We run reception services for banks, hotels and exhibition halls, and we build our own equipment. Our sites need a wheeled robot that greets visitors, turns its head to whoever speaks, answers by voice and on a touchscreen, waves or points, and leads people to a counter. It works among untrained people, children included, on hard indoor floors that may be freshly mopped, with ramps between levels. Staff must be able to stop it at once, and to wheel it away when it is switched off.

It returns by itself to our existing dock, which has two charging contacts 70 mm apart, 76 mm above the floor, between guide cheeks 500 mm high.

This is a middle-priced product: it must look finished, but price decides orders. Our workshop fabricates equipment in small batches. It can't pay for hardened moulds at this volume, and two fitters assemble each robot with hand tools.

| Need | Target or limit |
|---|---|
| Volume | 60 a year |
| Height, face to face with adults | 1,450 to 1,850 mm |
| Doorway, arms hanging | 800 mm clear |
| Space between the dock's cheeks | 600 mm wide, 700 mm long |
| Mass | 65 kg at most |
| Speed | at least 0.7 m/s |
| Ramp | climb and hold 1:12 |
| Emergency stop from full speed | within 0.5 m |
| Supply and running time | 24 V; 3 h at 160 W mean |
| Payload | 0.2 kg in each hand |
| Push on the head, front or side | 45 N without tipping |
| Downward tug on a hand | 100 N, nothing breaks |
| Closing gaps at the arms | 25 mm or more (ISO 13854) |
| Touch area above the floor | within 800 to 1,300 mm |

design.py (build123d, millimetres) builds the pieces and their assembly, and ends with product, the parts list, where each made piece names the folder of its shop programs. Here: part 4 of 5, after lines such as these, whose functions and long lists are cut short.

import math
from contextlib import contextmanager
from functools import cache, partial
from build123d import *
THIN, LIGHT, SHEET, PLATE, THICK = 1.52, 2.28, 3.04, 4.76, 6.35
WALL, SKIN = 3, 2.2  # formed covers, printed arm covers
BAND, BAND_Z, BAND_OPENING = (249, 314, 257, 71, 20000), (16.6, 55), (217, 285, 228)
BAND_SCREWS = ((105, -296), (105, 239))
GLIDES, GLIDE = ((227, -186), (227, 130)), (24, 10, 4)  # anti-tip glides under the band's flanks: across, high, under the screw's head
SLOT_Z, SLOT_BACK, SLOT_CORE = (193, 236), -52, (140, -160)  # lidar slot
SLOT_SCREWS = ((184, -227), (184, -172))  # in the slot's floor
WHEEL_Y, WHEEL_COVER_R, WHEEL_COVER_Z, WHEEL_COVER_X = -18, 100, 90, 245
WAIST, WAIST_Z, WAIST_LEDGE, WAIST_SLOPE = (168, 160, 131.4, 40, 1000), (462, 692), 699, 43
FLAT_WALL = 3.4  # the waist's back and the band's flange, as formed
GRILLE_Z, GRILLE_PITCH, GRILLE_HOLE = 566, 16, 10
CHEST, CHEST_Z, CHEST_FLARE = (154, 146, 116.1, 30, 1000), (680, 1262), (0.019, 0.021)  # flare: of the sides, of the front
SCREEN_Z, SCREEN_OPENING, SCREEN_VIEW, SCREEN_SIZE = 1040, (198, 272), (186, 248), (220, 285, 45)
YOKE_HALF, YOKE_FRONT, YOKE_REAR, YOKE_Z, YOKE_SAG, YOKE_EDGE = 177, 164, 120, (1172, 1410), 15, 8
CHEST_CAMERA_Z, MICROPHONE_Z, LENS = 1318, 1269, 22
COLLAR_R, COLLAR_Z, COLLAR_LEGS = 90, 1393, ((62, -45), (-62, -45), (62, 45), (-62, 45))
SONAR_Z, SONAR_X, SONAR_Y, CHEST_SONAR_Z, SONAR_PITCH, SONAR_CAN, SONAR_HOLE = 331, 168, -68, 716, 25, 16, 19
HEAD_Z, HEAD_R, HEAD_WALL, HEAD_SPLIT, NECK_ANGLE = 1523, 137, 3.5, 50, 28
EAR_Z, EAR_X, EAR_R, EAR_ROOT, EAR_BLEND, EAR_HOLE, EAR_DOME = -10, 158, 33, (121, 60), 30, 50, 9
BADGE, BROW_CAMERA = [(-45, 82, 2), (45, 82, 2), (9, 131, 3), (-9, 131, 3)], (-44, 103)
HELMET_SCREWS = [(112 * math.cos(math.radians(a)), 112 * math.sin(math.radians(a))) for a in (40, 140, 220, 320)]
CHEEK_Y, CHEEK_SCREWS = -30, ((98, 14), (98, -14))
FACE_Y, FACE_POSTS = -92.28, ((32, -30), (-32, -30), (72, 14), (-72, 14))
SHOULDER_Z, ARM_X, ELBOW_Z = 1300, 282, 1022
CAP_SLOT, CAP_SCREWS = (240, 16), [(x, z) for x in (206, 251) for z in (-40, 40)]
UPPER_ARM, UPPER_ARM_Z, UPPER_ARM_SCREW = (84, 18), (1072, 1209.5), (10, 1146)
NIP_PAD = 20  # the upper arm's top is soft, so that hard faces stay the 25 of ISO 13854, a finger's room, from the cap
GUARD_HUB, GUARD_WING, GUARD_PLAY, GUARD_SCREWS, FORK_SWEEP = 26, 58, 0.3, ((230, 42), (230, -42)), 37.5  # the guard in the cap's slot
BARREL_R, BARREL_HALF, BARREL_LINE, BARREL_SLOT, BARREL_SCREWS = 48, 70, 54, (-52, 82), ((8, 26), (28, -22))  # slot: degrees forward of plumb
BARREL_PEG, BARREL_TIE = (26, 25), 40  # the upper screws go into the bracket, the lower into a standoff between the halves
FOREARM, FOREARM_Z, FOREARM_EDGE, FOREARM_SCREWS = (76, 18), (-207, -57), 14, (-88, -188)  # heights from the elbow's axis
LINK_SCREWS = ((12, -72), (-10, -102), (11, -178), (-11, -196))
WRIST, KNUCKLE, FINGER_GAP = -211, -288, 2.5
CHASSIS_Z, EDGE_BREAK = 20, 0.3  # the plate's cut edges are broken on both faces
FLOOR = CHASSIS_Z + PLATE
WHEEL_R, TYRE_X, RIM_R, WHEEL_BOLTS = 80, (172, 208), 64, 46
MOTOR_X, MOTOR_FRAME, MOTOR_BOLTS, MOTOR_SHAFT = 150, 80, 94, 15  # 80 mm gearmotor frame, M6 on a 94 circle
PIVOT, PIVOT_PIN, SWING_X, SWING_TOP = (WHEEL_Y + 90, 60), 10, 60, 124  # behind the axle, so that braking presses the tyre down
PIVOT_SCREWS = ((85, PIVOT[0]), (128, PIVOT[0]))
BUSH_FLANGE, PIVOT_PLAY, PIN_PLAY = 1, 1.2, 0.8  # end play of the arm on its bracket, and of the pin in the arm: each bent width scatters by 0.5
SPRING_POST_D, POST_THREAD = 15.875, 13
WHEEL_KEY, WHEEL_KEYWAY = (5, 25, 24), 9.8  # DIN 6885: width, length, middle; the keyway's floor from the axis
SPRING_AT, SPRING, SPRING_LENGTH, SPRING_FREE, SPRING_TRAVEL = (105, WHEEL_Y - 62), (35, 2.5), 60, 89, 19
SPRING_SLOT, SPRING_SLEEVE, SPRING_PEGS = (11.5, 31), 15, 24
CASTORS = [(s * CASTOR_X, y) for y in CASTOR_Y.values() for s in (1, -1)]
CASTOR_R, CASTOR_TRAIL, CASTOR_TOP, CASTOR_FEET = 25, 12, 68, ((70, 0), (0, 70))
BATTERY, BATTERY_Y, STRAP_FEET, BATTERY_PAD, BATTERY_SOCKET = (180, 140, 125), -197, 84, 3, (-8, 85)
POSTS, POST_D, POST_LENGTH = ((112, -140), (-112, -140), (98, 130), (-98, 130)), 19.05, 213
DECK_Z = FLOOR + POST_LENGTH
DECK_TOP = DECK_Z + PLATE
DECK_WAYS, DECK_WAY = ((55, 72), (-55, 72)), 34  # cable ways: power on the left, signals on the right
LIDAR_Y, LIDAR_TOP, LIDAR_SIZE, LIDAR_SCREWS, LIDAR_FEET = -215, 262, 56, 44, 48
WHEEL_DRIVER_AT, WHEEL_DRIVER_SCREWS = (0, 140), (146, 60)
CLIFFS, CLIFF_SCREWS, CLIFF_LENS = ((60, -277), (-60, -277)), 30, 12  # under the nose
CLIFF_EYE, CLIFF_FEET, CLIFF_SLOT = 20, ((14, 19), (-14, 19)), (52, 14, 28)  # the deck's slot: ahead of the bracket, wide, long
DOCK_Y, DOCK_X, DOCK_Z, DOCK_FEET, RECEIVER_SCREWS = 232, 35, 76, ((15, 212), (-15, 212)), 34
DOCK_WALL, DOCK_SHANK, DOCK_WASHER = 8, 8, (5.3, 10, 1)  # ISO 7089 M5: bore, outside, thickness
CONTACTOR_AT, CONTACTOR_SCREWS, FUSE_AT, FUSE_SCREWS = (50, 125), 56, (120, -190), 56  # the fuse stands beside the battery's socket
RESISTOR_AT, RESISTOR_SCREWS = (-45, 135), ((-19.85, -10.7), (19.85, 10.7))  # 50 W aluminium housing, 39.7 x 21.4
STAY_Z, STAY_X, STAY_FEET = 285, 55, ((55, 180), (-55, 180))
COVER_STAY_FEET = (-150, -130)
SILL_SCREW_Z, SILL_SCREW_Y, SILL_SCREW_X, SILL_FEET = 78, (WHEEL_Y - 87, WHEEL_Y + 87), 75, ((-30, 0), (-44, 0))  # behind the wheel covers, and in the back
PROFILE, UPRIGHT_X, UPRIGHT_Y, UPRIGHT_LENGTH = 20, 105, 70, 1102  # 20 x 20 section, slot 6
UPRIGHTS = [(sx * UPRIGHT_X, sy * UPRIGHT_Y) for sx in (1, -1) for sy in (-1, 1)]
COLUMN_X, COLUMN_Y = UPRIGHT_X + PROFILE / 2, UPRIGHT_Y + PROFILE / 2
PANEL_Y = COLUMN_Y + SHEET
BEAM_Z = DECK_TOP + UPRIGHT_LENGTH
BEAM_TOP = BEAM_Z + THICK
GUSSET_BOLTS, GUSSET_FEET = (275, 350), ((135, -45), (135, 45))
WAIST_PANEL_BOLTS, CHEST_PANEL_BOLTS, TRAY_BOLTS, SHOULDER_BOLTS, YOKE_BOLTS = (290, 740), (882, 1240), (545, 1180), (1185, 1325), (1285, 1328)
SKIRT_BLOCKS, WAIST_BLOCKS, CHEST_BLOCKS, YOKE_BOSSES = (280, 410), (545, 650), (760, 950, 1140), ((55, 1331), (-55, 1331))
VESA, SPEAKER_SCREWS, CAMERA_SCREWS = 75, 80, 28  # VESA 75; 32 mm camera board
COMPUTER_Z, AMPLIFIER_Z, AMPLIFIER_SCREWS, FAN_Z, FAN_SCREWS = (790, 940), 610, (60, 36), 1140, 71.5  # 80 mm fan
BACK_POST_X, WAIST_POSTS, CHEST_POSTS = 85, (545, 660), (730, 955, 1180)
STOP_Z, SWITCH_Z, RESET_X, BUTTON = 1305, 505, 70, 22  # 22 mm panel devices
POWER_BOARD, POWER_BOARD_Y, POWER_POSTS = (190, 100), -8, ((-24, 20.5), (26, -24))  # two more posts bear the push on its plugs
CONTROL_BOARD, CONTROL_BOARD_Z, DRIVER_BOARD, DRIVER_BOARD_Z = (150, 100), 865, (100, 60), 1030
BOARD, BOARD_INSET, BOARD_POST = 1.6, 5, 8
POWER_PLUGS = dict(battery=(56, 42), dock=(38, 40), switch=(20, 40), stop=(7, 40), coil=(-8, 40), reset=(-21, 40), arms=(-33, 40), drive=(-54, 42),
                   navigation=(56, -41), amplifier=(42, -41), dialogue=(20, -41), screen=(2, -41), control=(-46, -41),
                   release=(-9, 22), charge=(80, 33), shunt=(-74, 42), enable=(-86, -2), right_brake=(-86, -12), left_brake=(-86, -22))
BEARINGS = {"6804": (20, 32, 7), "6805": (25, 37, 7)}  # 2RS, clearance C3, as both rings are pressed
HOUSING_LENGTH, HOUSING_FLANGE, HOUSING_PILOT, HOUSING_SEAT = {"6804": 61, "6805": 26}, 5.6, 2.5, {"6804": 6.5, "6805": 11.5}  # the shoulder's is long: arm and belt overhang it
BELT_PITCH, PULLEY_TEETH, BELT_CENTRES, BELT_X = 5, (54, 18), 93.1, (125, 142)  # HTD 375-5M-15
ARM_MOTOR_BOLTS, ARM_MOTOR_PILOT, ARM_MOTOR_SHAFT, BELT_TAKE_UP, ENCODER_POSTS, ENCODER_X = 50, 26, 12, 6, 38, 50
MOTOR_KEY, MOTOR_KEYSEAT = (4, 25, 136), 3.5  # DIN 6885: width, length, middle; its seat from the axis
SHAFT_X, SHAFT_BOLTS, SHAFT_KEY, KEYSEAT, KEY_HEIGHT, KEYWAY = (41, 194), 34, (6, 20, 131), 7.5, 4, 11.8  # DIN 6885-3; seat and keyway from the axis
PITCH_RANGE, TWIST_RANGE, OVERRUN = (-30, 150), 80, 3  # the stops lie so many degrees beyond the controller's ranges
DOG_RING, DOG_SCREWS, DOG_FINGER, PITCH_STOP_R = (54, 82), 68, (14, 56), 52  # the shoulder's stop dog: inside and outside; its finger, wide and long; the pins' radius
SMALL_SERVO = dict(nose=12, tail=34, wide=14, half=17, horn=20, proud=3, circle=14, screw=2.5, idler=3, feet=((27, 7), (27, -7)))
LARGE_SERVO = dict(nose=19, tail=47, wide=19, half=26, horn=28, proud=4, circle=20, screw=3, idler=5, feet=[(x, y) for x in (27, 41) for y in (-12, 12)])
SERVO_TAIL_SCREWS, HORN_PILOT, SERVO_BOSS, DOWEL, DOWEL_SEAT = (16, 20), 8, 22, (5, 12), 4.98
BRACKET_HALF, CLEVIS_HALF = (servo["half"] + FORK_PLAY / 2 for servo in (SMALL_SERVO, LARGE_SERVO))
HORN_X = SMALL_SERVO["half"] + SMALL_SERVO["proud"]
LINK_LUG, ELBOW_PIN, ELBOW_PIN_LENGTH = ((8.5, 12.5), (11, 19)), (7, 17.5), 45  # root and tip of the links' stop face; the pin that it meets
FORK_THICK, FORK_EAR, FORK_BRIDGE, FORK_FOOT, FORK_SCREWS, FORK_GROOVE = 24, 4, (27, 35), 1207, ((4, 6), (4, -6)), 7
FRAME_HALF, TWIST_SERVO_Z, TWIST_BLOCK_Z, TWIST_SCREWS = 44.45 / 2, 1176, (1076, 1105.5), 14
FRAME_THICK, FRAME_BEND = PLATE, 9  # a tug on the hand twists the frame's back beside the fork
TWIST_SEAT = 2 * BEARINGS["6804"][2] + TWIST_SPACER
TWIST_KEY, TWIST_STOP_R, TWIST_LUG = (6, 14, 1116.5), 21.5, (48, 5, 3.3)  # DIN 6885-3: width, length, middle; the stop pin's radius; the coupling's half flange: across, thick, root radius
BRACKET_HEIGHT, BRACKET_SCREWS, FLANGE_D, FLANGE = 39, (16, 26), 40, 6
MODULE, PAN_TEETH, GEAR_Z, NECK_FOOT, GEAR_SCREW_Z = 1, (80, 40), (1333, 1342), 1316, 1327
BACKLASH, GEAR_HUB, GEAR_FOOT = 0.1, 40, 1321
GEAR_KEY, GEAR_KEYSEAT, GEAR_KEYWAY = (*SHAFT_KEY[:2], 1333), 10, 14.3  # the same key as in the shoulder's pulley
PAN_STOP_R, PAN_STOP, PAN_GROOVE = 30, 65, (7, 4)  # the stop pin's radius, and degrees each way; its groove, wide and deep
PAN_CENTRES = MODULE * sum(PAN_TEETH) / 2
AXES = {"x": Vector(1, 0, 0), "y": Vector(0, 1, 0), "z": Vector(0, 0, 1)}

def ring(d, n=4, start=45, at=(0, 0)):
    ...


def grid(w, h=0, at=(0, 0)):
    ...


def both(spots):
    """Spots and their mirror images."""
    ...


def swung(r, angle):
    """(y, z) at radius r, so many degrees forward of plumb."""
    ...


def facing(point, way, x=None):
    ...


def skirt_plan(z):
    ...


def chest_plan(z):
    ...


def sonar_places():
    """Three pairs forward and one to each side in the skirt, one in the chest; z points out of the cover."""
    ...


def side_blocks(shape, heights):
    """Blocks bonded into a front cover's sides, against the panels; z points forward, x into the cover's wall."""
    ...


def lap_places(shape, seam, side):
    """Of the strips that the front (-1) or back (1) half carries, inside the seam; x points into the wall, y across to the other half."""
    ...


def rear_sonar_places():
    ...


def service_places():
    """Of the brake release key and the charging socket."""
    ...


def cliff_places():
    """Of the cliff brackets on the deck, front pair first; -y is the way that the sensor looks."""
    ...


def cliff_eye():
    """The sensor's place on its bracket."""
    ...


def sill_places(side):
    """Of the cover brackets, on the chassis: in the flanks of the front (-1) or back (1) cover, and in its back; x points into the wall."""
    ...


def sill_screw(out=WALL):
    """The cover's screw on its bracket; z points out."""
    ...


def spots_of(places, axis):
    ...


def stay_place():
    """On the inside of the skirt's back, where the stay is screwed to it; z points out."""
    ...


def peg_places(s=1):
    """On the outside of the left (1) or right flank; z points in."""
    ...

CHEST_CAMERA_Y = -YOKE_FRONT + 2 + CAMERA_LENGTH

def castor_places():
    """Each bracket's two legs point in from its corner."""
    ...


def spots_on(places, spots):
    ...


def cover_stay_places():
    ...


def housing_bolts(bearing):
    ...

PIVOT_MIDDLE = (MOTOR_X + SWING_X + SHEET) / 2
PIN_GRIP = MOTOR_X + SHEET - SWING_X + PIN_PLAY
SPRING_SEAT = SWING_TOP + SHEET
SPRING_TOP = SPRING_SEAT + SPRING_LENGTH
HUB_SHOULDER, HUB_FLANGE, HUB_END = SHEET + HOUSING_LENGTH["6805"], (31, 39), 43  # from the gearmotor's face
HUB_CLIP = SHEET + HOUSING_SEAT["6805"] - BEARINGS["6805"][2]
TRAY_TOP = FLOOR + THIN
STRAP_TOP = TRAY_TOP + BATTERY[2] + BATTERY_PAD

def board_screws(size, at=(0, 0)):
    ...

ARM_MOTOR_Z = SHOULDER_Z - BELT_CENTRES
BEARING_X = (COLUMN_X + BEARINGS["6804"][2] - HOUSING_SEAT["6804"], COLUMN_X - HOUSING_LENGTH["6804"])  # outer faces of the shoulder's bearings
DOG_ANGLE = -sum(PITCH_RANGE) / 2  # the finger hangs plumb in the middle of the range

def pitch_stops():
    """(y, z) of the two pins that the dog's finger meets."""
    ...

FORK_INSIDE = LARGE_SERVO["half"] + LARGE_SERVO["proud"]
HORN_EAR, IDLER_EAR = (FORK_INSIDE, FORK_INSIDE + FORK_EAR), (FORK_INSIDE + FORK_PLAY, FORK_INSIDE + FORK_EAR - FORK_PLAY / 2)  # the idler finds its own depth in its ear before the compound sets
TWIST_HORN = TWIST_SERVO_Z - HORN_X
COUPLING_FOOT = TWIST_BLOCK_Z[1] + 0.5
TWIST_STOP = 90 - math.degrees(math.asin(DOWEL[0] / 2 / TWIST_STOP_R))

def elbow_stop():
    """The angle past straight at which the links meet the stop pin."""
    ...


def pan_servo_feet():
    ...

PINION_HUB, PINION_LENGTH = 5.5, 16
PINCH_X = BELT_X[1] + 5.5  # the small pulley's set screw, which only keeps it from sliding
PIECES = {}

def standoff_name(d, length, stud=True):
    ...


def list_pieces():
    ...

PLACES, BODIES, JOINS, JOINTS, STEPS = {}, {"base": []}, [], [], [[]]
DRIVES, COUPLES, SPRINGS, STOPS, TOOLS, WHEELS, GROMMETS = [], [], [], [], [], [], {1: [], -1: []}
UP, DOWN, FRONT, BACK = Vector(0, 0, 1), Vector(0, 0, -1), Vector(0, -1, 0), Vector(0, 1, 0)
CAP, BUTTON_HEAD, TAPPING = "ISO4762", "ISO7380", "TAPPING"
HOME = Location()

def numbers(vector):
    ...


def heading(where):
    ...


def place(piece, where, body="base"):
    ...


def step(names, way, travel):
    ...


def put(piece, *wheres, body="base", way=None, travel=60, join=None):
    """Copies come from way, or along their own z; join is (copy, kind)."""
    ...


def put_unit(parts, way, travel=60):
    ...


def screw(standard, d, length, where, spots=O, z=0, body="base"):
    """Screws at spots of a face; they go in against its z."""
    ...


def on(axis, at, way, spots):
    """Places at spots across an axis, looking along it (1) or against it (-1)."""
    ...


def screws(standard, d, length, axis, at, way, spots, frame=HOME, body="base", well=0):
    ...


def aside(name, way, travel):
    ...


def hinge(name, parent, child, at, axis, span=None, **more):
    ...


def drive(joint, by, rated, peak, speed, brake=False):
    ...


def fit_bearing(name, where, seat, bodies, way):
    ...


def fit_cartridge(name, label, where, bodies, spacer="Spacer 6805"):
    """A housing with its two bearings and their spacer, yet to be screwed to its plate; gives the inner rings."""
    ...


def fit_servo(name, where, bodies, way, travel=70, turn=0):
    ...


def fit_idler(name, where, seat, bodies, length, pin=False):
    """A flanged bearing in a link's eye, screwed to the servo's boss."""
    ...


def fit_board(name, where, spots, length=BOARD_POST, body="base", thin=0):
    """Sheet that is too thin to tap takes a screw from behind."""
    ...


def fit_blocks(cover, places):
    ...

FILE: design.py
def fit_laps(cover, shape, seam, side):
    for where in lap_places(shape, seam, side):
        put("Lap strip", where, way=-where.x_axis.direction, travel=10, join=(cover, "glue"))


def fit_sonars(cover, places):
    for where in places:
        sleeves = step([place("Sonar sleeve", where * Pos(*s, 0)) for s in grid(SONAR_PITCH)], heading(where), 15)
        sonar = put("Sonar", where, way=-heading(where), travel=18)
        JOINS.extend([sleeve, other, "press"] for sleeve in sleeves for other in (cover, sonar))


def fit_camera(where, body="base"):
    put("Camera", where, body=body, way=-heading(where), travel=60)
    screw(TAPPING, 2.2, 6.5, where * Pos(0, 0, -1.6) * Rot(180, 0, 0), grid(CAMERA_SCREWS, CAMERA_SCREWS), body=body)


def fit_button(name, where, wall=WALL):
    put(name, where, travel=40)
    put("Panel nut", where * Pos(0, 0, -wall) * Rot(180, 0, 0), travel=35)


def fit_wheel(s, side):
    swing, wheel, out, (y, z) = f"{side} swing arm", f"{side} wheel", Vector(s, 0, 0), PIVOT
    axle = facing((s * MOTOR_X, WHEEL_Y, WHEEL_R), out, UP)
    put("Pivot bracket", Pos(s * PIVOT_MIDDLE, y, 0))
    screws(BUTTON_HEAD, 5, 8, "z", FLOOR + SHEET, 1, [(s * u, v) for u, v in PIVOT_SCREWS])
    spring = Pos(s * SPRING_AT[0], SPRING_AT[1], 0)
    post = put("Spring post", spring * Pos(0, 0, FLOOR))
    screw(BUTTON_HEAD, 6, 16, spring * Pos(0, 0, CHASSIS_Z) * Rot(180, 0, 0))
    with aside(f"{side} drive", UP, 170):
        arm = put(f"Swing arm {side}", HOME, body=swing)
        for x, way in ((MOTOR_X, -out), (SWING_X + SHEET, out)):
            put("Pivot bush", facing((s * x, y, z), way), body=swing, travel=15, join=(arm, "press"))
        rings = fit_cartridge("6805", wheel, axle * Pos(0, 0, SHEET), (swing, wheel))
        screw("ISO10642", 4, 8, axle * Rot(180, 0, 0), housing_bolts("6805"), body=swing)
        hub = put("Wheel hub", axle, body=wheel)  # pressed in while the inboard bearing's inner ring can still be backed
        JOINS.extend([name, hub, "press"] for name in rings)
        put("Hub circlip", axle * Pos(0, 0, HUB_CLIP - 1.25), body=wheel, way=-out, travel=20, join=(hub, "snap"))
        with aside(f"{side} motor", -out, 60):
            motor = put_unit([("Wheel motor", axle, swing), ("Wheel motor shaft", axle, wheel)], UP)
            put("Wheel key", axle * Pos(MOTOR_SHAFT / 2 - 3, 0, WHEEL_KEY[2]), body=wheel, way=UP, travel=10)
        screw(CAP, 6, 12, axle, ring(MOTOR_BOLTS), SHEET, swing)
        _, tyre = put_unit([("Wheel rim", axle, wheel), ("Tyre", axle, wheel)], out)
        screw(CAP, 5, 12, axle, ring(WHEEL_BOLTS), HUB_END, wheel)
        screw(CAP, 3, 6, spring, grid(SPRING_PEGS), SPRING_SEAT, swing)
    pin = facing((s * (MOTOR_X + SHEET + PIN_PLAY / 2), y, z), out, DOWN)
    put("Pivot pin", pin, travel=105)
    put("E-clip", pin * Pos(0, 0, -PIN_GRIP - 1.05), way=UP, travel=15)
    coil = put("Wheel spring", spring * Pos(0, 0, SPRING_SEAT), travel=70)
    cap = put("Spring cap", spring * Pos(0, 0, SPRING_TOP))
    screw(CAP, 5, 14, spring, z=SPRING_TOP + 4)
    span = swing_range()
    hinge(swing, "base", swing, (s * PIVOT_MIDDLE, y, z), (-1, 0, 0), span)  # the wheel drops below its drawn place only over a dip in the floor
    STOPS.extend({"joint": swing, "at": at, "between": [arm, other]} for at, other in zip(span, (post, cap)))
    SPRINGS.append({"copy": coil, "from": [swing, numbers(spring.position + UP * SPRING_SEAT)], "to": ["base", numbers(spring.position + UP * SPRING_TOP)]})
    hinge(wheel, swing, wheel, axle.position, (1, 0, 0))
    drive(wheel, motor, 4.6, 6.9, 600, brake=True)
    WHEELS.append([wheel, tyre])


def swing_range():
    """From the post's shoulder under the arm's back to the cap's sleeve over it: 11 mm down and 10 up at the wheel, where a 1:12 ramp asks 9.3."""
    def angle(rim, face, stop):
        reach = PIVOT[0] - SPRING_AT[1] + rim
        return round(math.degrees(math.atan2(stop, reach) - math.asin(face / math.hypot(reach, stop))), 2)
    under, beside_slot = SWING_TOP - PIVOT[1], math.sqrt(SPRING_POST_D ** 2 - SPRING_SLOT[0] ** 2) / 2
    return angle(beside_slot, under, under - SPRING_TRAVEL), angle(SPRING_SLEEVE / 2, under + SHEET, under + SHEET + SPRING_TRAVEL)


def fit_base():
    """It is built on trestles, and stood on its wheels when the bumper is on: no later screw goes in from below."""
    put("Chassis plate", HOME)
    for k, ((x, y), corner) in enumerate(zip(CASTORS, castor_places()), 1):
        at, fork, wheel = Pos(x, y, 0), f"castor {k}", f"castor wheel {k}"
        with aside(fork, UP, 60):
            put("Castor bracket", corner)
            *_, tread = put_unit([("Castor top", at, "base"), ("Castor fork", at, fork), ("Castor wheel", at * facing((0, CASTOR_TRAIL, CASTOR_R), (1, 0, 0)), wheel)], DOWN)
            put("Lock nut", at * Pos(0, 0, CASTOR_TOP + PLATE), travel=25)
        screw(BUTTON_HEAD, 5, 10, corner, CASTOR_FEET, FLOOR + PLATE)
        hinge(fork, "base", fork, (x, y, CASTOR_TOP - 10), UP)
        hinge(wheel, fork, wheel, (x, y + CASTOR_TRAIL, CASTOR_R), (1, 0, 0))
        WHEELS.append([wheel, tread])
    fit_wheel(1, "left")
    fit_wheel(-1, "right")
    put("Wheel driver", Pos(*WHEEL_DRIVER_AT, FLOOR))
    screws(CAP, 4, 8, "z", FLOOR + 4, 1, grid(*WHEEL_DRIVER_SCREWS, WHEEL_DRIVER_AT))
    put("Cliff sensor", *[Pos(*c, FLOOR) for c in CLIFFS])
    screws(CAP, 3, 6, "z", FLOOR + 2, 1, [s for c in CLIFFS for s in grid(CLIFF_SCREWS, 0, c)])
    with aside("charging contacts", UP, 80):
        studs = grid(2 * DOCK_X, 0, (0, DOCK_Z))
        put("Dock block", HOME)
        put("Dock contact", *on("y", DOCK_Y, 1, studs))
        put("Washer M5", *on("y", DOCK_Y - DOCK_WALL, -1, studs))
        screws(BUTTON_HEAD, 5, 12, "y", DOCK_Y - DOCK_WALL - DOCK_WASHER[2], -1, studs)
        receiver = facing((0, DOCK_Y, DOCK_Z), BACK, (-1, 0, 0))
        put("Dock receiver", receiver)
        screw(TAPPING, 2.9, 9.5, receiver, grid(RECEIVER_SCREWS), 2)
    screws(CAP, 4, 10, "z", FLOOR + 5, 1, DOCK_FEET)
    pack = Pos(0, BATTERY_Y, 0)
    put("Battery tray", pack)
    put("Battery", pack * Pos(0, 0, TRAY_TOP))
    with aside("battery strap", UP, 150):
        strap = put("Battery strap", pack)
        put("Battery pad", pack * Pos(0, 0, STRAP_TOP - BATTERY_PAD - 1), way=DOWN, travel=140, join=(strap, "glue"))
    screw(BUTTON_HEAD, 4, 8, pack, grid(0, 2 * STRAP_FEET), TRAY_TOP + THIN)
    put("Main fuse", Pos(*FUSE_AT, FLOOR) * Rot(0, 0, 90))
    screws(CAP, 4, 8, "z", FLOOR + 3, 1, grid(0, FUSE_SCREWS, FUSE_AT))
    put("Deck post", *[Pos(*s, FLOOR) for s in POSTS])
    screws(BUTTON_HEAD, 6, 16, "z", CHASSIS_Z, -1, POSTS)
    brackets = sill_places(-1) + sill_places(1)
    put("Cover bracket", *brackets)
    put("Cover stay", *cover_stay_places())
    screws(BUTTON_HEAD, 4, 8, "z", FLOOR + SHEET, 1, spots_on(brackets, SILL_FEET) + spots_on(cover_stay_places(), [(0, y) for y in COVER_STAY_FEET]))
    for name, way, pads in (("front", FRONT, ("middle", "left", "right")), ("back", BACK, ("back",))):
        with aside(f"{name} bumper", way, 330):
            band = put(f"Bumper band {name}", HOME)
            for pad in pads:
                put(f"Bumper pad {pad}", HOME, way=way, travel=330, join=(band, "glue"))
    screws(BUTTON_HEAD, 4, 8, "z", BAND_Z[0], -1, both(BAND_SCREWS))
    put("Anti-tip glide", *on("z", BAND_Z[0], 1, both(GLIDES)), way=DOWN, travel=15)
    screws(BUTTON_HEAD, 4, 12, "z", BAND_Z[0] - GLIDE[2], -1, both(GLIDES))

def fit_column():
    with aside("column", UP, 60):
        deck = put("Deck", HOME)
        put("Deck grommet", *[Pos(*s, DECK_Z) for s in DECK_WAYS], travel=15, join=(deck, "snap"))
        put("Upright", *[Pos(*s, DECK_TOP) for s in UPRIGHTS])
        screws(CAP, 5, 16, "z", DECK_Z, -1, UPRIGHTS)
    screws(BUTTON_HEAD, 6, 16, "z", DECK_TOP, 1, POSTS)
    faces = [((x, y * COLUMN_Y, z), (0, y, 0), (1, 0, 0)) for y, heights in ((-1, WAIST_PANEL_BOLTS + CHEST_PANEL_BOLTS), (1, TRAY_BOLTS + YOKE_BOLTS)) for x, z in both((UPRIGHT_X, z) for z in heights)]
    faces += [((s * COLUMN_X, y, z), (s, 0, 0), (0, 1, 0)) for s in (1, -1) for y, z in both((UPRIGHT_Y, z) for z in GUSSET_BOLTS + SHOULDER_BOLTS)]
    put("T-nut", *[facing(*f) for f in faces], way=UP, travel=UPRIGHT_LENGTH)  # set to a gauge rod; their sprung balls keep them there
    for turn in (HOME, Rot(0, 0, 180)):
        put("Gusset", turn, way=turn.x_axis.direction)
        screws(BUTTON_HEAD, 5, 8, "x", COLUMN_X + SHEET, 1, both((UPRIGHT_Y, z) for z in GUSSET_BOLTS), turn)
        screws(BUTTON_HEAD, 4, 8, "z", DECK_TOP + SHEET, 1, GUSSET_FEET, turn)
    fit_board("Power board", Pos(0, POWER_BOARD_Y, DECK_TOP), [*board_screws(POWER_BOARD), *POWER_POSTS])
    put("Contactor", Pos(*CONTACTOR_AT, DECK_TOP))
    screws(CAP, 4, 8, "z", DECK_TOP + 3, 1, grid(CONTACTOR_SCREWS, 0, CONTACTOR_AT))
    put("Brake resistor", Pos(*RESISTOR_AT, DECK_TOP))  # the deck is its heat sink
    screw(CAP, 3, 8, Pos(*RESISTOR_AT, DECK_TOP), RESISTOR_SCREWS, 2.5)
    for k, where in enumerate(cliff_places(), 1):
        with aside(f"corner sensor {k}", UP, 50):
            put("Cliff bracket", where)
            put("Cliff sensor", where * cliff_eye(), travel=20)
            screw(CAP, 3, 6, where * cliff_eye(), grid(CLIFF_SCREWS), 2)
        screw(BUTTON_HEAD, 4, 8, where, CLIFF_FEET, SHEET)
    put("Skirt stay", HOME)
    screws(BUTTON_HEAD, 4, 8, "z", DECK_TOP + SHEET, 1, STAY_FEET)


def fit_panels():
    with aside("waist panel", FRONT + UP / 8, 100):  # its legs, like the tray's, clear the deck's screws
        put("Waist panel", HOME)
        put("Speaker", facing((0, -PANEL_Y, GRILLE_Z), FRONT, (1, 0, 0)))
        screws(BUTTON_HEAD, 4, 10, "y", -COLUMN_Y, 1, grid(SPEAKER_SCREWS, SPEAKER_SCREWS, (0, GRILLE_Z)))
    with aside("chest panel", FRONT, 100):
        put("Chest panel", HOME)
        put("Touchscreen", facing((0, -PANEL_Y, SCREEN_Z), FRONT, (1, 0, 0)))
        screws(BUTTON_HEAD, 4, 10, "y", -COLUMN_Y, 1, grid(VESA, VESA, (0, SCREEN_Z)))
    screws(BUTTON_HEAD, 5, 8, "y", -PANEL_Y, -1, both((UPRIGHT_X, z) for z in WAIST_PANEL_BOLTS + CHEST_PANEL_BOLTS))
    with aside("electronics tray", BACK + UP / 3, 100):
        put("Electronics tray", HOME)
        for name, z, d, spots in (("Navigation computer", COMPUTER_Z[0], 4, (VESA, VESA)), ("Dialogue computer", COMPUTER_Z[1], 4, (VESA, VESA)), ("Amplifier", AMPLIFIER_Z, 3, AMPLIFIER_SCREWS), ("Fan", FAN_Z, 4, (FAN_SCREWS, FAN_SCREWS))):
            put(name, facing((0, COLUMN_Y, z), FRONT, (1, 0, 0)))
            screws(BUTTON_HEAD, d, 2 * d + 2, "y", PANEL_Y, 1, grid(*spots, (0, z)))
        for name, size, z in (("Control board", CONTROL_BOARD, CONTROL_BOARD_Z), ("Shoulder board", DRIVER_BOARD, DRIVER_BOARD_Z)):
            fit_board(name, facing((0, PANEL_Y, z), BACK, (-1, 0, 0)), board_screws(size))
        for shape, heights in ((WAIST, WAIST_POSTS), (CHEST, CHEST_POSTS)):
            put(standoff_name(4, round(shape[2] - WALL - PANEL_Y), False), *on("y", PANEL_Y, 1, both((BACK_POST_X, z) for z in heights)), travel=12)
        screws(BUTTON_HEAD, 4, 8, "y", COLUMN_Y, -1, both((BACK_POST_X, z) for z in WAIST_POSTS + CHEST_POSTS))
    screws(BUTTON_HEAD, 5, 8, "y", PANEL_Y, 1, both((UPRIGHT_X, z) for z in TRAY_BOLTS))


def fit_shoulder(s, side, turn):
    """The pitch drive, built on its plate; the right one is the left one turned about the column."""
    link, rotor, out = f"{side} shoulder", f"{side} shoulder motor", Vector(s, 0, 0)
    axis, low = (facing((0, 0, z), out, UP) for z in (SHOULDER_Z, ARM_MOTOR_Z))
    with aside(f"{side} shoulder drive", out, 130):
        plate = put("Shoulder plate", turn)
        pins = [put("Dowel", facing((s * COLUMN_X, *spot), out), travel=20, join=(plate, "press")) for spot in sorted(pitch_stops(), reverse=True)]
        seat = facing((s * COLUMN_X, 0, SHOULDER_Z), -out, UP)
        rings = fit_cartridge("6804", link, seat, ("base", link), "Shoulder spacer")
        screw(CAP, 4, 12, seat, housing_bolts("6804"), HOUSING_FLANGE)
        motor = put_unit([("Shoulder motor", low * Pos(0, 0, COLUMN_X), "base"), ("Shoulder motor shaft", low * Pos(0, 0, COLUMN_X), rotor)], -out)
        screw(BUTTON_HEAD, 4, 12, low, ring(ARM_MOTOR_BOLTS), COLUMN_X + THICK)
        put("Motor key", low * Rot(0, 0, 90) * Pos(MOTOR_KEYSEAT, 0, MOTOR_KEY[2]), body=rotor, way=low.y_axis.direction, travel=10)
        with aside(f"{side} shoulder shaft", out, 100):
            shaft = put("Shoulder shaft", axis, body=link)
            put("Shoulder liner", axis, body=link, travel=160, join=(shaft, "glue"))
            put("Pulley key", axis * Pos(KEYSEAT, 0, SHAFT_KEY[2]), body=link, way=UP, travel=10)
            large = put("Large pulley", axis, body=link, way=-out, travel=115)
            face = facing((s * BELT_X[0], 0, SHOULDER_Z), -out, (0, *swung(1, DOG_ANGLE)))
            dog = put("Stop dog", face, body=link, travel=95)
            screw("ISO10642", 4, 8, face, ring(DOG_SCREWS, 3, 0), SHEET, link)
        JOINS.extend([name, shaft, "press"] for name in rings)
        put("Circlip", axis * Pos(0, 0, BEARING_X[1] - 1.25), body=link, way=-out, travel=20, join=(shaft, "snap"))
        with aside(f"{side} belt", out, 90):  # the belt is hung over the small pulley, and both slide on together
            small = put("Small pulley", low, body=rotor)
            belt = place("Belt", axis)
            STEPS[-1].append({"put": [belt], "path": [[0, 0, -BELT_CENTRES], numbers(out * 40)]})
        screw("ISO4026", 4, 6, low * facing((ARM_MOTOR_SHAFT / 2 + 6, 0, PINCH_X), (1, 0, 0)), body=rotor)
        put(standoff_name(3, round(COLUMN_X) - ENCODER_X), *[seat * Pos(*p, 0) for p in grid(0, 2 * ENCODER_POSTS)], travel=12)
        _, magnet = put_unit([("Encoder", axis * Pos(0, 0, ENCODER_X), "base"), ("Encoder ring", axis * Pos(0, 0, ENCODER_X), link)], -out, 20)
        JOINS.append([magnet, shaft, "glue"])
        screw(CAP, 3, 10, seat, grid(0, 2 * ENCODER_POSTS), COLUMN_X - ENCODER_X + 5)
    screws(BUTTON_HEAD, 5, 12, "x", COLUMN_X + THICK, 1, both((UPRIGHT_Y, z) for z in SHOULDER_BOLTS), turn)
    hinge(f"{link} pitch", "base", link, (s * COLUMN_X, 0, SHOULDER_Z), (-1, 0, 0), PITCH_RANGE)
    STOPS.extend({"joint": f"{link} pitch", "at": end + way * OVERRUN, "between": [dog, pin]} for end, way, pin in zip(PITCH_RANGE, (-1, 1), pins))
    hinge(rotor, "base", rotor, (s * COLUMN_X, 0, ARM_MOTOR_Z), (-1, 0, 0))
    COUPLES.append({"follows": rotor, "drive": f"{link} pitch", "between": [small, large], "belt": belt})
    drive(f"{link} pitch", motor, 9, 18, 60)


def fit_arm(s, side, turn):
    link, upper, barrel, fore = (f"{side} {part}" for part in ("shoulder", "upper arm", "elbow", "forearm"))
    out, arm, elbow = Vector(s, 0, 0), turn * Pos(ARM_X, 0, 0), Pos(s * ARM_X, 0, ELBOW_Z)
    shoulder, roll, keyed = turn * Pos(0, 0, SHOULDER_Z), arm * Pos(0, 0, SHOULDER_Z), arm * Rot(0, 0, 90)
    put("Shoulder clevis", shoulder, body=link, way=out)
    screws(CAP, 4, 8, "x", SHAFT_X[1] + SHEET, 1, ring(SHAFT_BOLTS), shoulder, link)
    with aside(f"{side} arm", out, 90):
        fork = put("Roll fork", roll, body=upper)
        put("Upper arm frame", arm, body=upper, way=DOWN)
        screws(CAP, 4, 12, "z", FORK_FOOT - FRAME_THICK, -1, FORK_SCREWS, arm, upper)
        with aside(f"{side} roll servo", UP, 70):
            servo = fit_servo("Large servo", roll * facing((0, 0, 0), FRONT, (-1, 0, 0)), (link, upper), UP)
            put("Roll guard", shoulder, body=link, way=out, travel=80)
        put("Dowel", roll * facing((0, DOWEL[1] - HORN_EAR[1], 0), FRONT), body=upper, travel=20, join=(fork, "press"))
        screws(CAP, 3, 10, "y", -FORK_INSIDE - FORK_EAR, -1, ring(LARGE_SERVO["circle"]), roll, upper)
        fit_idler("F625", roll * facing((0, FORK_INSIDE + FORK_EAR, 0), BACK), fork, (link, upper), 12)
        hinge(f"{link} roll", link, upper, roll.position, (0, -s, 0), (0, 80))
        drive(f"{link} roll", servo, 8, 12, 60)

        with aside(f"{side} twist drive", BACK, 60):
            horn = arm * facing((0, 0, TWIST_SERVO_Z), DOWN, (1, 0, 0))
            servo = fit_servo("Small servo", horn, (upper, barrel), UP)
            coupling = put("Twist coupling", keyed, body=barrel, way=DOWN)
            screw(CAP, 2.5, 8, horn, ring(SMALL_SERVO["circle"]), HORN_X + 3, barrel)
        screws(BUTTON_HEAD, 3, 8, "x", SMALL_SERVO["tail"] + FRAME_THICK, 1, grid(*SERVO_TAIL_SCREWS, (0, TWIST_SERVO_Z)), arm, upper)
        with aside(f"{side} twist spindle", DOWN, 55):
            seat = put("Twist block", arm * Pos(0, 0, TWIST_BLOCK_Z[1]), body=upper)
            pin = put("Dowel", arm * Pos(TWIST_STOP_R, 0, COUPLING_FOOT + TWIST_LUG[1] - DOWEL[1]), body=upper, travel=20, join=(seat, "press"))
            floor, w = arm * Pos(0, 0, TWIST_BLOCK_Z[1] - TWIST_SEAT), BEARINGS["6804"][2]
            lower = fit_bearing("6804", floor, seat, (upper, barrel), UP)
            put("Spacer 6804", floor * Pos(0, 0, w), body=barrel, travel=25)
            higher = fit_bearing("6804", floor * Pos(0, 0, TWIST_SEAT - w), seat, (upper, barrel), UP)
            spindle = put("Twist spindle", arm, body=barrel, way=DOWN)
            JOINS.extend([name, spindle, "press"] for name in (lower, higher))
            put("Twist liner", arm, body=barrel, travel=70, join=(spindle, "glue"))
            put("Circlip", arm * Pos(0, 0, TWIST_BLOCK_Z[1] + 0.05), body=barrel, travel=25, join=(spindle, "snap"))
            put("Twist key", keyed * Pos(KEYSEAT, 0, TWIST_KEY[2]), body=barrel, way=keyed.x_axis.direction, travel=10)
        for way in (1, -1):
            screws("ISO10642", 4, 12, "x", way * (SMALL_SERVO["tail"] + FRAME_THICK), way, grid(2 * TWIST_SCREWS, 0, (0, sum(TWIST_BLOCK_Z) / 2)), arm, upper)
        screws("ISO4026", 4, 6, "x", KEYSEAT + KEY_HEIGHT + 6, 1, [(0, TWIST_KEY[2])], keyed, barrel)
        hinge(f"{side} arm twist", upper, barrel, (s * ARM_X, 0, TWIST_HORN), (0, 0, s), (-TWIST_RANGE, TWIST_RANGE))
        STOPS.extend({"joint": f"{side} arm twist", "at": round(way * TWIST_STOP, 1), "between": [coupling, pin]} for way in (-1, 1))
        drive(f"{side} arm twist", servo, 2.5, 3.9, 90)

        with aside(f"{side} elbow bracket", DOWN, 60):
            bracket = put("Servo bracket", elbow, body=barrel)
            for way in (1, -1):
                put("Clinch nut", *[elbow * w for w in on("x", way * BRACKET_HALF, -way, BARREL_SCREWS[:1])], body=barrel, travel=6, join=(bracket, "press"))
            pin = put("Elbow stop pin", elbow * facing((-ELBOW_PIN_LENGTH / 2, *ELBOW_PIN), (1, 0, 0)), body=barrel, travel=50, join=(bracket, "press"))
        servo, links = fit_hinge_servo(elbow, ("Forearm link", "Forearm idler link"), [elbow * Pos(x, 0, 0) for x in (HORN_X, -HORN_X - LIGHT)], (barrel, fore))
        fit_idler("F6800", elbow * IDLER_SEAT, links[1], (barrel, fore), 12, pin=True)
        STOPS.append({"joint": barrel, "at": round(elbow_stop(), 1), "between": [links[0], pin]})
        put("Forearm tongue", elbow, body=fore, way=FRONT)
        hand = put(f"Hand {side}", elbow, body=fore, way=DOWN)
        for way in (1, -1):
            screws(TAPPING, 2.9, 13, "x", way * (HORN_X + LIGHT), way, LINK_SCREWS, elbow, fore)
        put("Forearm front", elbow, body=fore, way=FRONT)
        put("Forearm back", elbow, body=fore, way=BACK)
        screws(TAPPING, 2.9, 50, "y", 21, 1, [(0, z) for z in FOREARM_SCREWS], elbow, fore)
        hinge(barrel, barrel, fore, elbow.position, (-1, 0, 0), (0, 100))
        drive(barrel, servo, 2.5, 3.9, 90)
        TOOLS.append({"on": hand, "at": [s * ARM_X, 0, ELBOW_Z + KNUCKLE], "payload_kg": 0.2})
    for way in (1, -1):
        screws(BUTTON_HEAD, 3, 8, "y", way * (CLEVIS_HALF + SHEET), way, [(ARM_X - u, v) for u, v in LARGE_SERVO["feet"]], shoulder, link)
        screws(TAPPING, 2.9, 13, "y", way * (CLEVIS_HALF + SHEET), way, GUARD_SCREWS, shoulder, link)


IDLER_SEAT = facing((-HORN_X - LIGHT, 0, 0), (-1, 0, 0))


def fit_hinge_servo(frame, pieces, wheres, bodies):
    """A small servo in its bracket, with a link on its horn and another for its idler: the elbow, and upside down the head's tilt."""
    below, out = -heading(frame), frame.x_axis.direction
    screws(BUTTON_HEAD, 3, 8, "z", BRACKET_HEIGHT - LIGHT, -1, grid(*BRACKET_SCREWS), frame, bodies[0])
    servo = fit_servo("Small servo", frame * facing((0, 0, 0), (1, 0, 0), BACK), bodies, below)
    for way in (1, -1):
        screws(BUTTON_HEAD, 3, 8, "x", way * (BRACKET_HALF + LIGHT), way, SMALL_SERVO["feet"], frame, bodies[0])
    links = [put(link, where, body=bodies[1], way=way, travel=20) for link, where, way in zip(pieces, wheres, (out, -out))]
    screws(CAP, 2.5, 8, "x", HORN_X + LIGHT, 1, ring(SMALL_SERVO["circle"]), frame, bodies[1])
    return servo, links


def fit_arm_covers(s, side, turn):
    link, upper, barrel = (f"{side} {part}" for part in ("shoulder", "upper arm", "elbow"))
    elbow, (y, z) = Pos(s * ARM_X, 0, ELBOW_Z), UPPER_ARM_SCREW
    for way in (s, -s):
        name = f"Elbow cover {'left' if way > 0 else 'right'}"
        if way == s:
            put(name, elbow, body=barrel, way=Vector(way, 0, 0), travel=80)
            put(standoff_name(3, BARREL_TIE, False), *[elbow * w for w in on("x", way * BARREL_TIE / 2, -way, BARREL_SCREWS[1:])], body=barrel, travel=45)
        else:
            STEPS[-1].append({"put": [place(name, elbow, barrel)], "path": [[way * 42, 0, 0], [0, -250, 0]]})
        screws(CAP, 3, 8, "x", way * (BRACKET_HALF + LIGHT + 3.7), way, BARREL_SCREWS, elbow, barrel, 48)
    arm = turn * Pos(ARM_X, 0, 0)
    for half, name in ((-1, "Upper arm cover"), (1, "Upper arm cover mirrored")):
        with aside(f"{side} {name.lower()}", arm.y_axis.direction * half, 60):
            cover = put(name, arm, body=upper)
            put("Nip pad", arm * Pos(0, 0, UPPER_ARM_Z[1] + NIP_PAD / 2) * Rot(90 + 90 * half, 0, 0), body=upper, way=UP, travel=110, join=(cover, "glue"))
        for way in (1, -1):
            screws("ISO10642", 3, 8, "x", way * UPPER_ARM[0] / 2, way, [(half * y, z)], arm, upper)
    for half in (HOME, Rot(180, 0, 0)):
        where = turn * Pos(0, 0, SHOULDER_Z) * half
        put("Shoulder cap", where, body=link, way=-where.y_axis.direction, travel=90)
        screws(CAP, 3, 6, "y", -CLEVIS_HALF - SHEET - 3, -1, CAP_SCREWS, where, link, 50)


def fit_neck():
    with aside("neck drive", UP, 60):
        beam = put("Shoulder beam", HOME)
        put("Dowel", Pos(0, -PAN_STOP_R, BEAM_TOP - DOWEL[1]), travel=20, join=(beam, "press"))
        seat = Pos(0, 0, BEAM_TOP)
        rings = fit_cartridge("6805", "neck", seat, ("base", "neck"))
        screws("ISO10642", 4, 12, "z", BEAM_Z, -1, housing_bolts("6805"))
        horn, turn = facing((0, PAN_CENTRES, BEAM_TOP + SMALL_SERVO["half"]), DOWN, (1, 0, 0)), 180 / PAN_TEETH[1]
        servo = fit_servo("Small servo", horn, ("base", "pan pinion"), UP, turn=turn)
        screws(BUTTON_HEAD, 3, 12, "z", BEAM_Z, -1, pan_servo_feet())
        pinion = put("Pan pinion", horn * Rot(0, 0, turn) * Pos(0, 0, HORN_X), body="pan pinion")
        screw(CAP, 2.5, 20, horn * Rot(0, 0, turn), ring(SMALL_SERVO["circle"]), HORN_X + PINION_LENGTH, "pan pinion")
        put("Collar", HOME)
        screws(CAP, 4, 10, "z", BEAM_TOP + 4, 1, COLLAR_LEGS)
        post = put("Neck post", HOME, body="neck", travel=90)
        JOINS.extend([name, post, "press"] for name in rings)
        put("Neck liner", HOME, body="neck", travel=175, join=(post, "glue"))
        put("Pulley key", Pos(GEAR_KEYSEAT, 0, GEAR_KEY[2]), body="neck", way=AXES["x"], travel=10)
        gear = put("Pan gear", HOME, body="neck", way=DOWN)
        put("Hub circlip", Pos(0, 0, GEAR_FOOT - 1.25), body="neck", way=DOWN, travel=20, join=(post, "snap"))
        screws("ISO4026", 4, 6, "x", GEAR_KEYSEAT + KEY_HEIGHT + 6, 1, [(0, GEAR_SCREW_Z)], body="neck")
    screws(CAP, 5, 16, "z", BEAM_TOP, 1, UPRIGHTS)
    hinge("head pan", "base", "neck", (0, 0, BEAM_TOP), UP, (-60, 60))
    hinge("pan pinion", "base", "pan pinion", horn.position, UP)
    COUPLES.append({"follows": "pan pinion", "drive": "head pan", "ratio": -PAN_TEETH[0] / PAN_TEETH[1], "between": [pinion, gear]})
    drive("head pan", servo, 4.5, 7, 60)


def fit_head():
    head = Pos(0, 0, HEAD_Z)
    upturned = head * Rot(0, 180, 0)
    put("Servo bracket", upturned, body="neck", way=UP)
    servo, cheeks = fit_hinge_servo(upturned, ["Head cheek"] * 2, [upturned, head], ("neck", "head"))
    fit_idler("MF83", upturned * IDLER_SEAT, cheeks[1], ("neck", "head"), 10)
    hinge("head tilt", "neck", "head", head.position, (1, 0, 0), (-15, 20))
    drive("head tilt", servo, 2.5, 3.9, 45)
    fit_board("Face board", head * facing((0, CHEEK_Y - LIGHT, 0), FRONT, (1, 0, 0)), FACE_POSTS, round(CHEEK_Y - LIGHT - FACE_Y), "head", LIGHT)
    with aside("helmet", FRONT, 200):
        helmet = put("Helmet front", head, body="head")
        with aside("visor", FRONT, 100):
            visor = put("Visor", head, body="head", join=(helmet, "glue"))
            put("Light guide", head, body="head", way=BACK, join=(visor, "glue"))
        put("Brow badge", head, body="head", way=(FRONT + UP).normalized(), join=(helmet, "glue"))
        fit_camera(head * facing((0, *BROW_CAMERA), FRONT, (1, 0, 0)), "head")
        for s, name in ((1, "Ear cap"), (-1, "Ear cap blue")):
            put(name, head * facing((s * EAR_X, 0, EAR_Z), (s, 0, 0)), body="head", travel=15, join=(helmet, "glue"))
    screws(TAPPING, 2.9, 13, "y", CHEEK_Y, 1, both(CHEEK_SCREWS), head, "head")
    put("Helmet back", head, body="head", way=BACK, travel=100)
    screws(TAPPING, 2.9, 13, "y", HEAD_SPLIT + 3, 1, HELMET_SCREWS, head, "head")


def fit_base_cover(name, side, way):
    """It draws off along the floor, over the bumper, with the robot on its wheels: the battery and its fuse lie behind the front one, the blade fuses behind the back."""
    with aside(name.lower(), way, 330):
        cover = put(name, HOME)
        for s in GROMMETS:
            GROMMETS[s].append(put("Peg grommet", peg_places(s)[side > 0], travel=10, join=(cover, "glue")))
        for seam in ("base", "skirt") if side > 0 else ("base",):
            fit_laps(cover, skirt_plan, seam, side)
        if side > 0:
            fit_sonars(cover, rear_sonar_places())
            for device, where in zip(("Brake release key", "Charging socket"), service_places()):
                fit_button(device, where)
    for where in sill_places(side):
        screw(BUTTON_HEAD, 3, 6, where * sill_screw())


def fit_front_covers():
    chest, waist, skirt = side_blocks(chest_plan, CHEST_BLOCKS), side_blocks(lambda z: WAIST, WAIST_BLOCKS), side_blocks(skirt_plan, SKIRT_BLOCKS)
    with aside("chest front", FRONT, 200):
        cover = put("Chest front", HOME)
        bezel = put("Screen bezel", HOME, way=BACK, join=(cover, "glue"))
        put("Screen gasket", facing((0, -PANEL_Y - SCREEN_SIZE[2] - 2, SCREEN_Z), BACK, (1, 0, 0)), join=(bezel, "glue"))
        fit_sonars(cover, sonar_places()[5:])
        fit_blocks(cover, chest)
        fit_laps(cover, chest_plan, "chest", -1)
    with aside("waist front", FRONT, 200):
        cover = put("Waist front", HOME)
        for s, side in ((1, "left"), (-1, "right")):
            put(f"Hip pad {side} front", HOME, way=Vector(s, 0, 0), join=(cover, "glue"))
        fit_blocks(cover, waist)
    lidar = Pos(0, LIDAR_Y, 0)
    with aside("lidar", UP, 80):
        put("Lidar bracket", lidar)
        put("Lidar", lidar * Pos(0, 0, LIDAR_TOP), way=DOWN)
        screw(BUTTON_HEAD, 3, 6, lidar, grid(LIDAR_SCREWS, LIDAR_SCREWS), LIDAR_TOP + THIN)
    screw(BUTTON_HEAD, 4, 6, lidar, grid(2 * LIDAR_FEET), DECK_TOP + THIN)
    fit_base_cover("Base cover", -1, FRONT)
    screws(BUTTON_HEAD, 3, 6, "z", SLOT_Z[0], 1, both(SLOT_SCREWS))  # through the deck; later a bent key reaches them in the slot
    with aside("skirt front", FRONT, 300):
        cover = put("Skirt front", HOME)
        fit_sonars(cover, sonar_places()[:5])
        fit_blocks(cover, skirt)
        fit_laps(cover, skirt_plan, "skirt", -1)
    with aside("yoke front", FRONT, 200):
        cover = put("Yoke front", HOME)
        put("Bib", HOME, way=FRONT, join=(cover, "glue"))
        put("Insert", *on("y", -PANEL_Y, 1, YOKE_BOSSES), travel=12, join=(cover, "press"))
        put("Microphone", facing((0, -YOKE_FRONT, MICROPHONE_Z), FRONT), way=BACK, travel=20, join=(cover, "glue"))
        fit_camera(facing((0, CHEST_CAMERA_Y, CHEST_CAMERA_Z), FRONT, (1, 0, 0)))
    screws(BUTTON_HEAD, 4, 10, "y", -COLUMN_Y, 1, spots_of(chest + waist + skirt, "y") + list(YOKE_BOSSES), well=110)


def fit_back_covers():
    with aside("chest back", BACK, 150):
        fit_laps(put("Chest back", HOME), chest_plan, "chest", 1)
    screws(BUTTON_HEAD, 4, 8, "y", CHEST[2], 1, both((BACK_POST_X, z) for z in CHEST_POSTS))
    with aside("waist back", BACK, 160):
        cover = put("Waist back", HOME)
        for s, side in ((1, "left"), (-1, "right")):
            put(f"Hip pad {side} back", HOME, way=Vector(s, 0, 0), join=(cover, "glue"))
        for name, x in (("Main switch", 0), ("Reset key", RESET_X)):
            fit_button(name, facing((x, WAIST[2], SWITCH_Z), BACK), FLAT_WALL)
    screws(BUTTON_HEAD, 4, 8, "y", WAIST[2], 1, both((BACK_POST_X, z) for z in WAIST_POSTS))
    with aside("yoke back", BACK, 150):
        put("Yoke back", HOME)
        fit_button("Stop button", facing((0, YOKE_REAR, STOP_Z), BACK))
    screws(CAP, 5, 10, "y", COLUMN_Y + 5, 1, both((UPRIGHT_X, z) for z in YOKE_BOLTS))
    fit_base_cover("Skirt back", 1, BACK)
    screw(BUTTON_HEAD, 3, 6, stay_place(), grid(2 * STAY_X), WALL)
    for s, side in ((1, "left"), (-1, "right")):
        cover = put(f"Wheel cover {side}", HOME, way=Vector(s, 0, 0), travel=40)
        JOINS.extend([cover, grommet, "snap"] for grommet in GROMMETS[s])


def fit_robot():
    sides = ((1, "left", HOME), (-1, "right", Rot(0, 0, 180)))
    list_pieces()
    fit_base()
    fit_column()
    fit_neck()
    for side in sides:
        fit_shoulder(*side)
    fit_panels()
    for side in sides:
        fit_arm(*side)
        fit_arm_covers(*side)
    fit_front_covers()
    fit_head()
    fit_back_covers()


def copies(name):
    piece = PIECES[name][0]()
    return [piece.moved(where) for where in PLACES[name]]


# ================================================================ Cables
# Rails
#   24 V battery, 30 A main fuse at its socket: to the contactor, and to the power board (7.5 A fuse, main switch, converters: 4 A).
#     Up to the blade fuses all leads are 4 mm2 and all plugs XT60, so the main fuse protects them.
#   29.2 V, 7 A from the dock: through an ideal diode and a 10 A fuse on the power board to the battery.
#     Away from the dock a charger plugs into the socket in the skirt's back, which has its own 10 A fuse; the plug's third pole holds the contactor open.
#   24 V drives, after the contactor: wheel driver 2 x 5.7 A peak; through a 10 A fuse on the power board to the control board's bus plugs.
#     What a braking wheel or a swung arm feeds back goes into the brake resistor: the power board's chopper lives on this rail and holds it to 31.4 V, at up to 4.6 A.
#   24 V coil feed, after main switch, its own 2 A fuse, stop button, brake release key and auxiliary contact: contactor 0.13 A, brakes 2 x 0.2 A, the wheel driver's safe-torque-off input.
#   12 V A, 3 A converter: navigation computer 1.7 A, which feeds the lidar 0.25 A and the fan 0.13 A; amplifier 0.85 A.
#   12 V B, 3 A converter: dialogue computer 1.25 A (cameras, microphone), touchscreen 1 A.
#   5 V, 3 A converter: control board, sonars, cliff sensors, dock receiver, face board, 0.9 A in all.
# Drives and inputs
#   Wheel motors with their Hall sensors and encoders: wheel driver, one lead each; CAN to the control board. Their brakes: power board, one lead each.
#   Shoulder motors (1.5 A peak each) and their encoders: shoulder board, one lead each; it hangs on the RS-485 bus.
#   Roll, twist and elbow servos (3 A peak an arm): one bus an arm, through the shoulder shaft, the fork's groove and the twist spindle.
#   Pan and tilt servos: the neck's bus, which shares the neck post with the face board's and the brow camera's leads.
#     Shoulder motors and servos are held to their peak torque, and give way to a harder pull.
#   Stop button: one contact breaks the coil feed, so it cuts every drive and both brake coils, and leaves the computers on; the other goes to the control board.
#     The brakes then fall in: 90 N at the tyres, twice the pull of a 1:12 ramp. With 0.1 s of delay it stops in 0.31 m, and in 0.38 m on a wet floor (friction 0.3).
#     Ramps are taken at half speed.
#     The contactor holds itself by its auxiliary contact, so only the reset key closes it again; the control board reads the rail behind it.
#   Brake release key: it breaks the coil feed and lifts both brakes from the battery, ahead of the main switch, so that a stopped or switched-off robot can be wheeled away.
#     A flat one is first put on its charger.
#   Four I2C branches of the control board, each under 2 m: front sonars, rear sonars, the corners' cliff sensors, and the floor (dock receiver, cliff sensors under the nose).
#   Bumper pads: one loop with an end resistor, to the control board. They have stroke for docking and creeping, 0.15 m/s; lidar and sonars guard the higher speeds.
def cable(d, *path, finish="black rubber"):
    """A name among the points says which body carries those after it."""
    body, points = "base", []
    for item in path:
        if isinstance(item, str):
            body = item
            continue
        if points and points[-1][0] == body and (Vector(item) - points[-1][1]).length > 150:  # a long run is tied down near both ends
            tie = (Vector(item) - points[-1][1]).normalized() * 45
            points += [(body, points[-1][1] + tie), (body, Vector(item) - tie)]
        points.append((body, Vector(item)))
    legs = [(b[1] - a[1]).normalized() for a, b in zip(points, points[1:])]
    ways = [legs[0], *[(u + v).normalized() for u, v in zip(legs, legs[1:])], legs[-1]]
    return {"d": d, "finish": finish, "through": [[name, numbers(at), numbers(way)] for (name, at), way in zip(points, ways)]}


def power_plug(name):
    x, y = POWER_PLUGS[name]
    return [(x, POWER_BOARD_Y + y, DECK_TOP + BOARD_POST + BOARD + rise) for rise in (1, 28)]


def tray_plug(plugs, name, size, z):
    u, edge = plugs[name]
    return [(-u, PANEL_Y + BOARD_POST + BOARD + 3, z + edge * (size[1] / 2 + out)) for out in (-4, 14)]


def computer_plug(k, side, row):
    return [(side * x, COLUMN_Y - 22, COMPUTER_Z[k] + 12 * row) for x in (57, 68)]


def lead_end(face, pitch=0, socket=0, out=14):
    """From inside one socket (1 or -1) of a pair, straight out of its face."""
    return [(face * Pos(pitch * socket, 0, z)).position for z in (-2, out)]
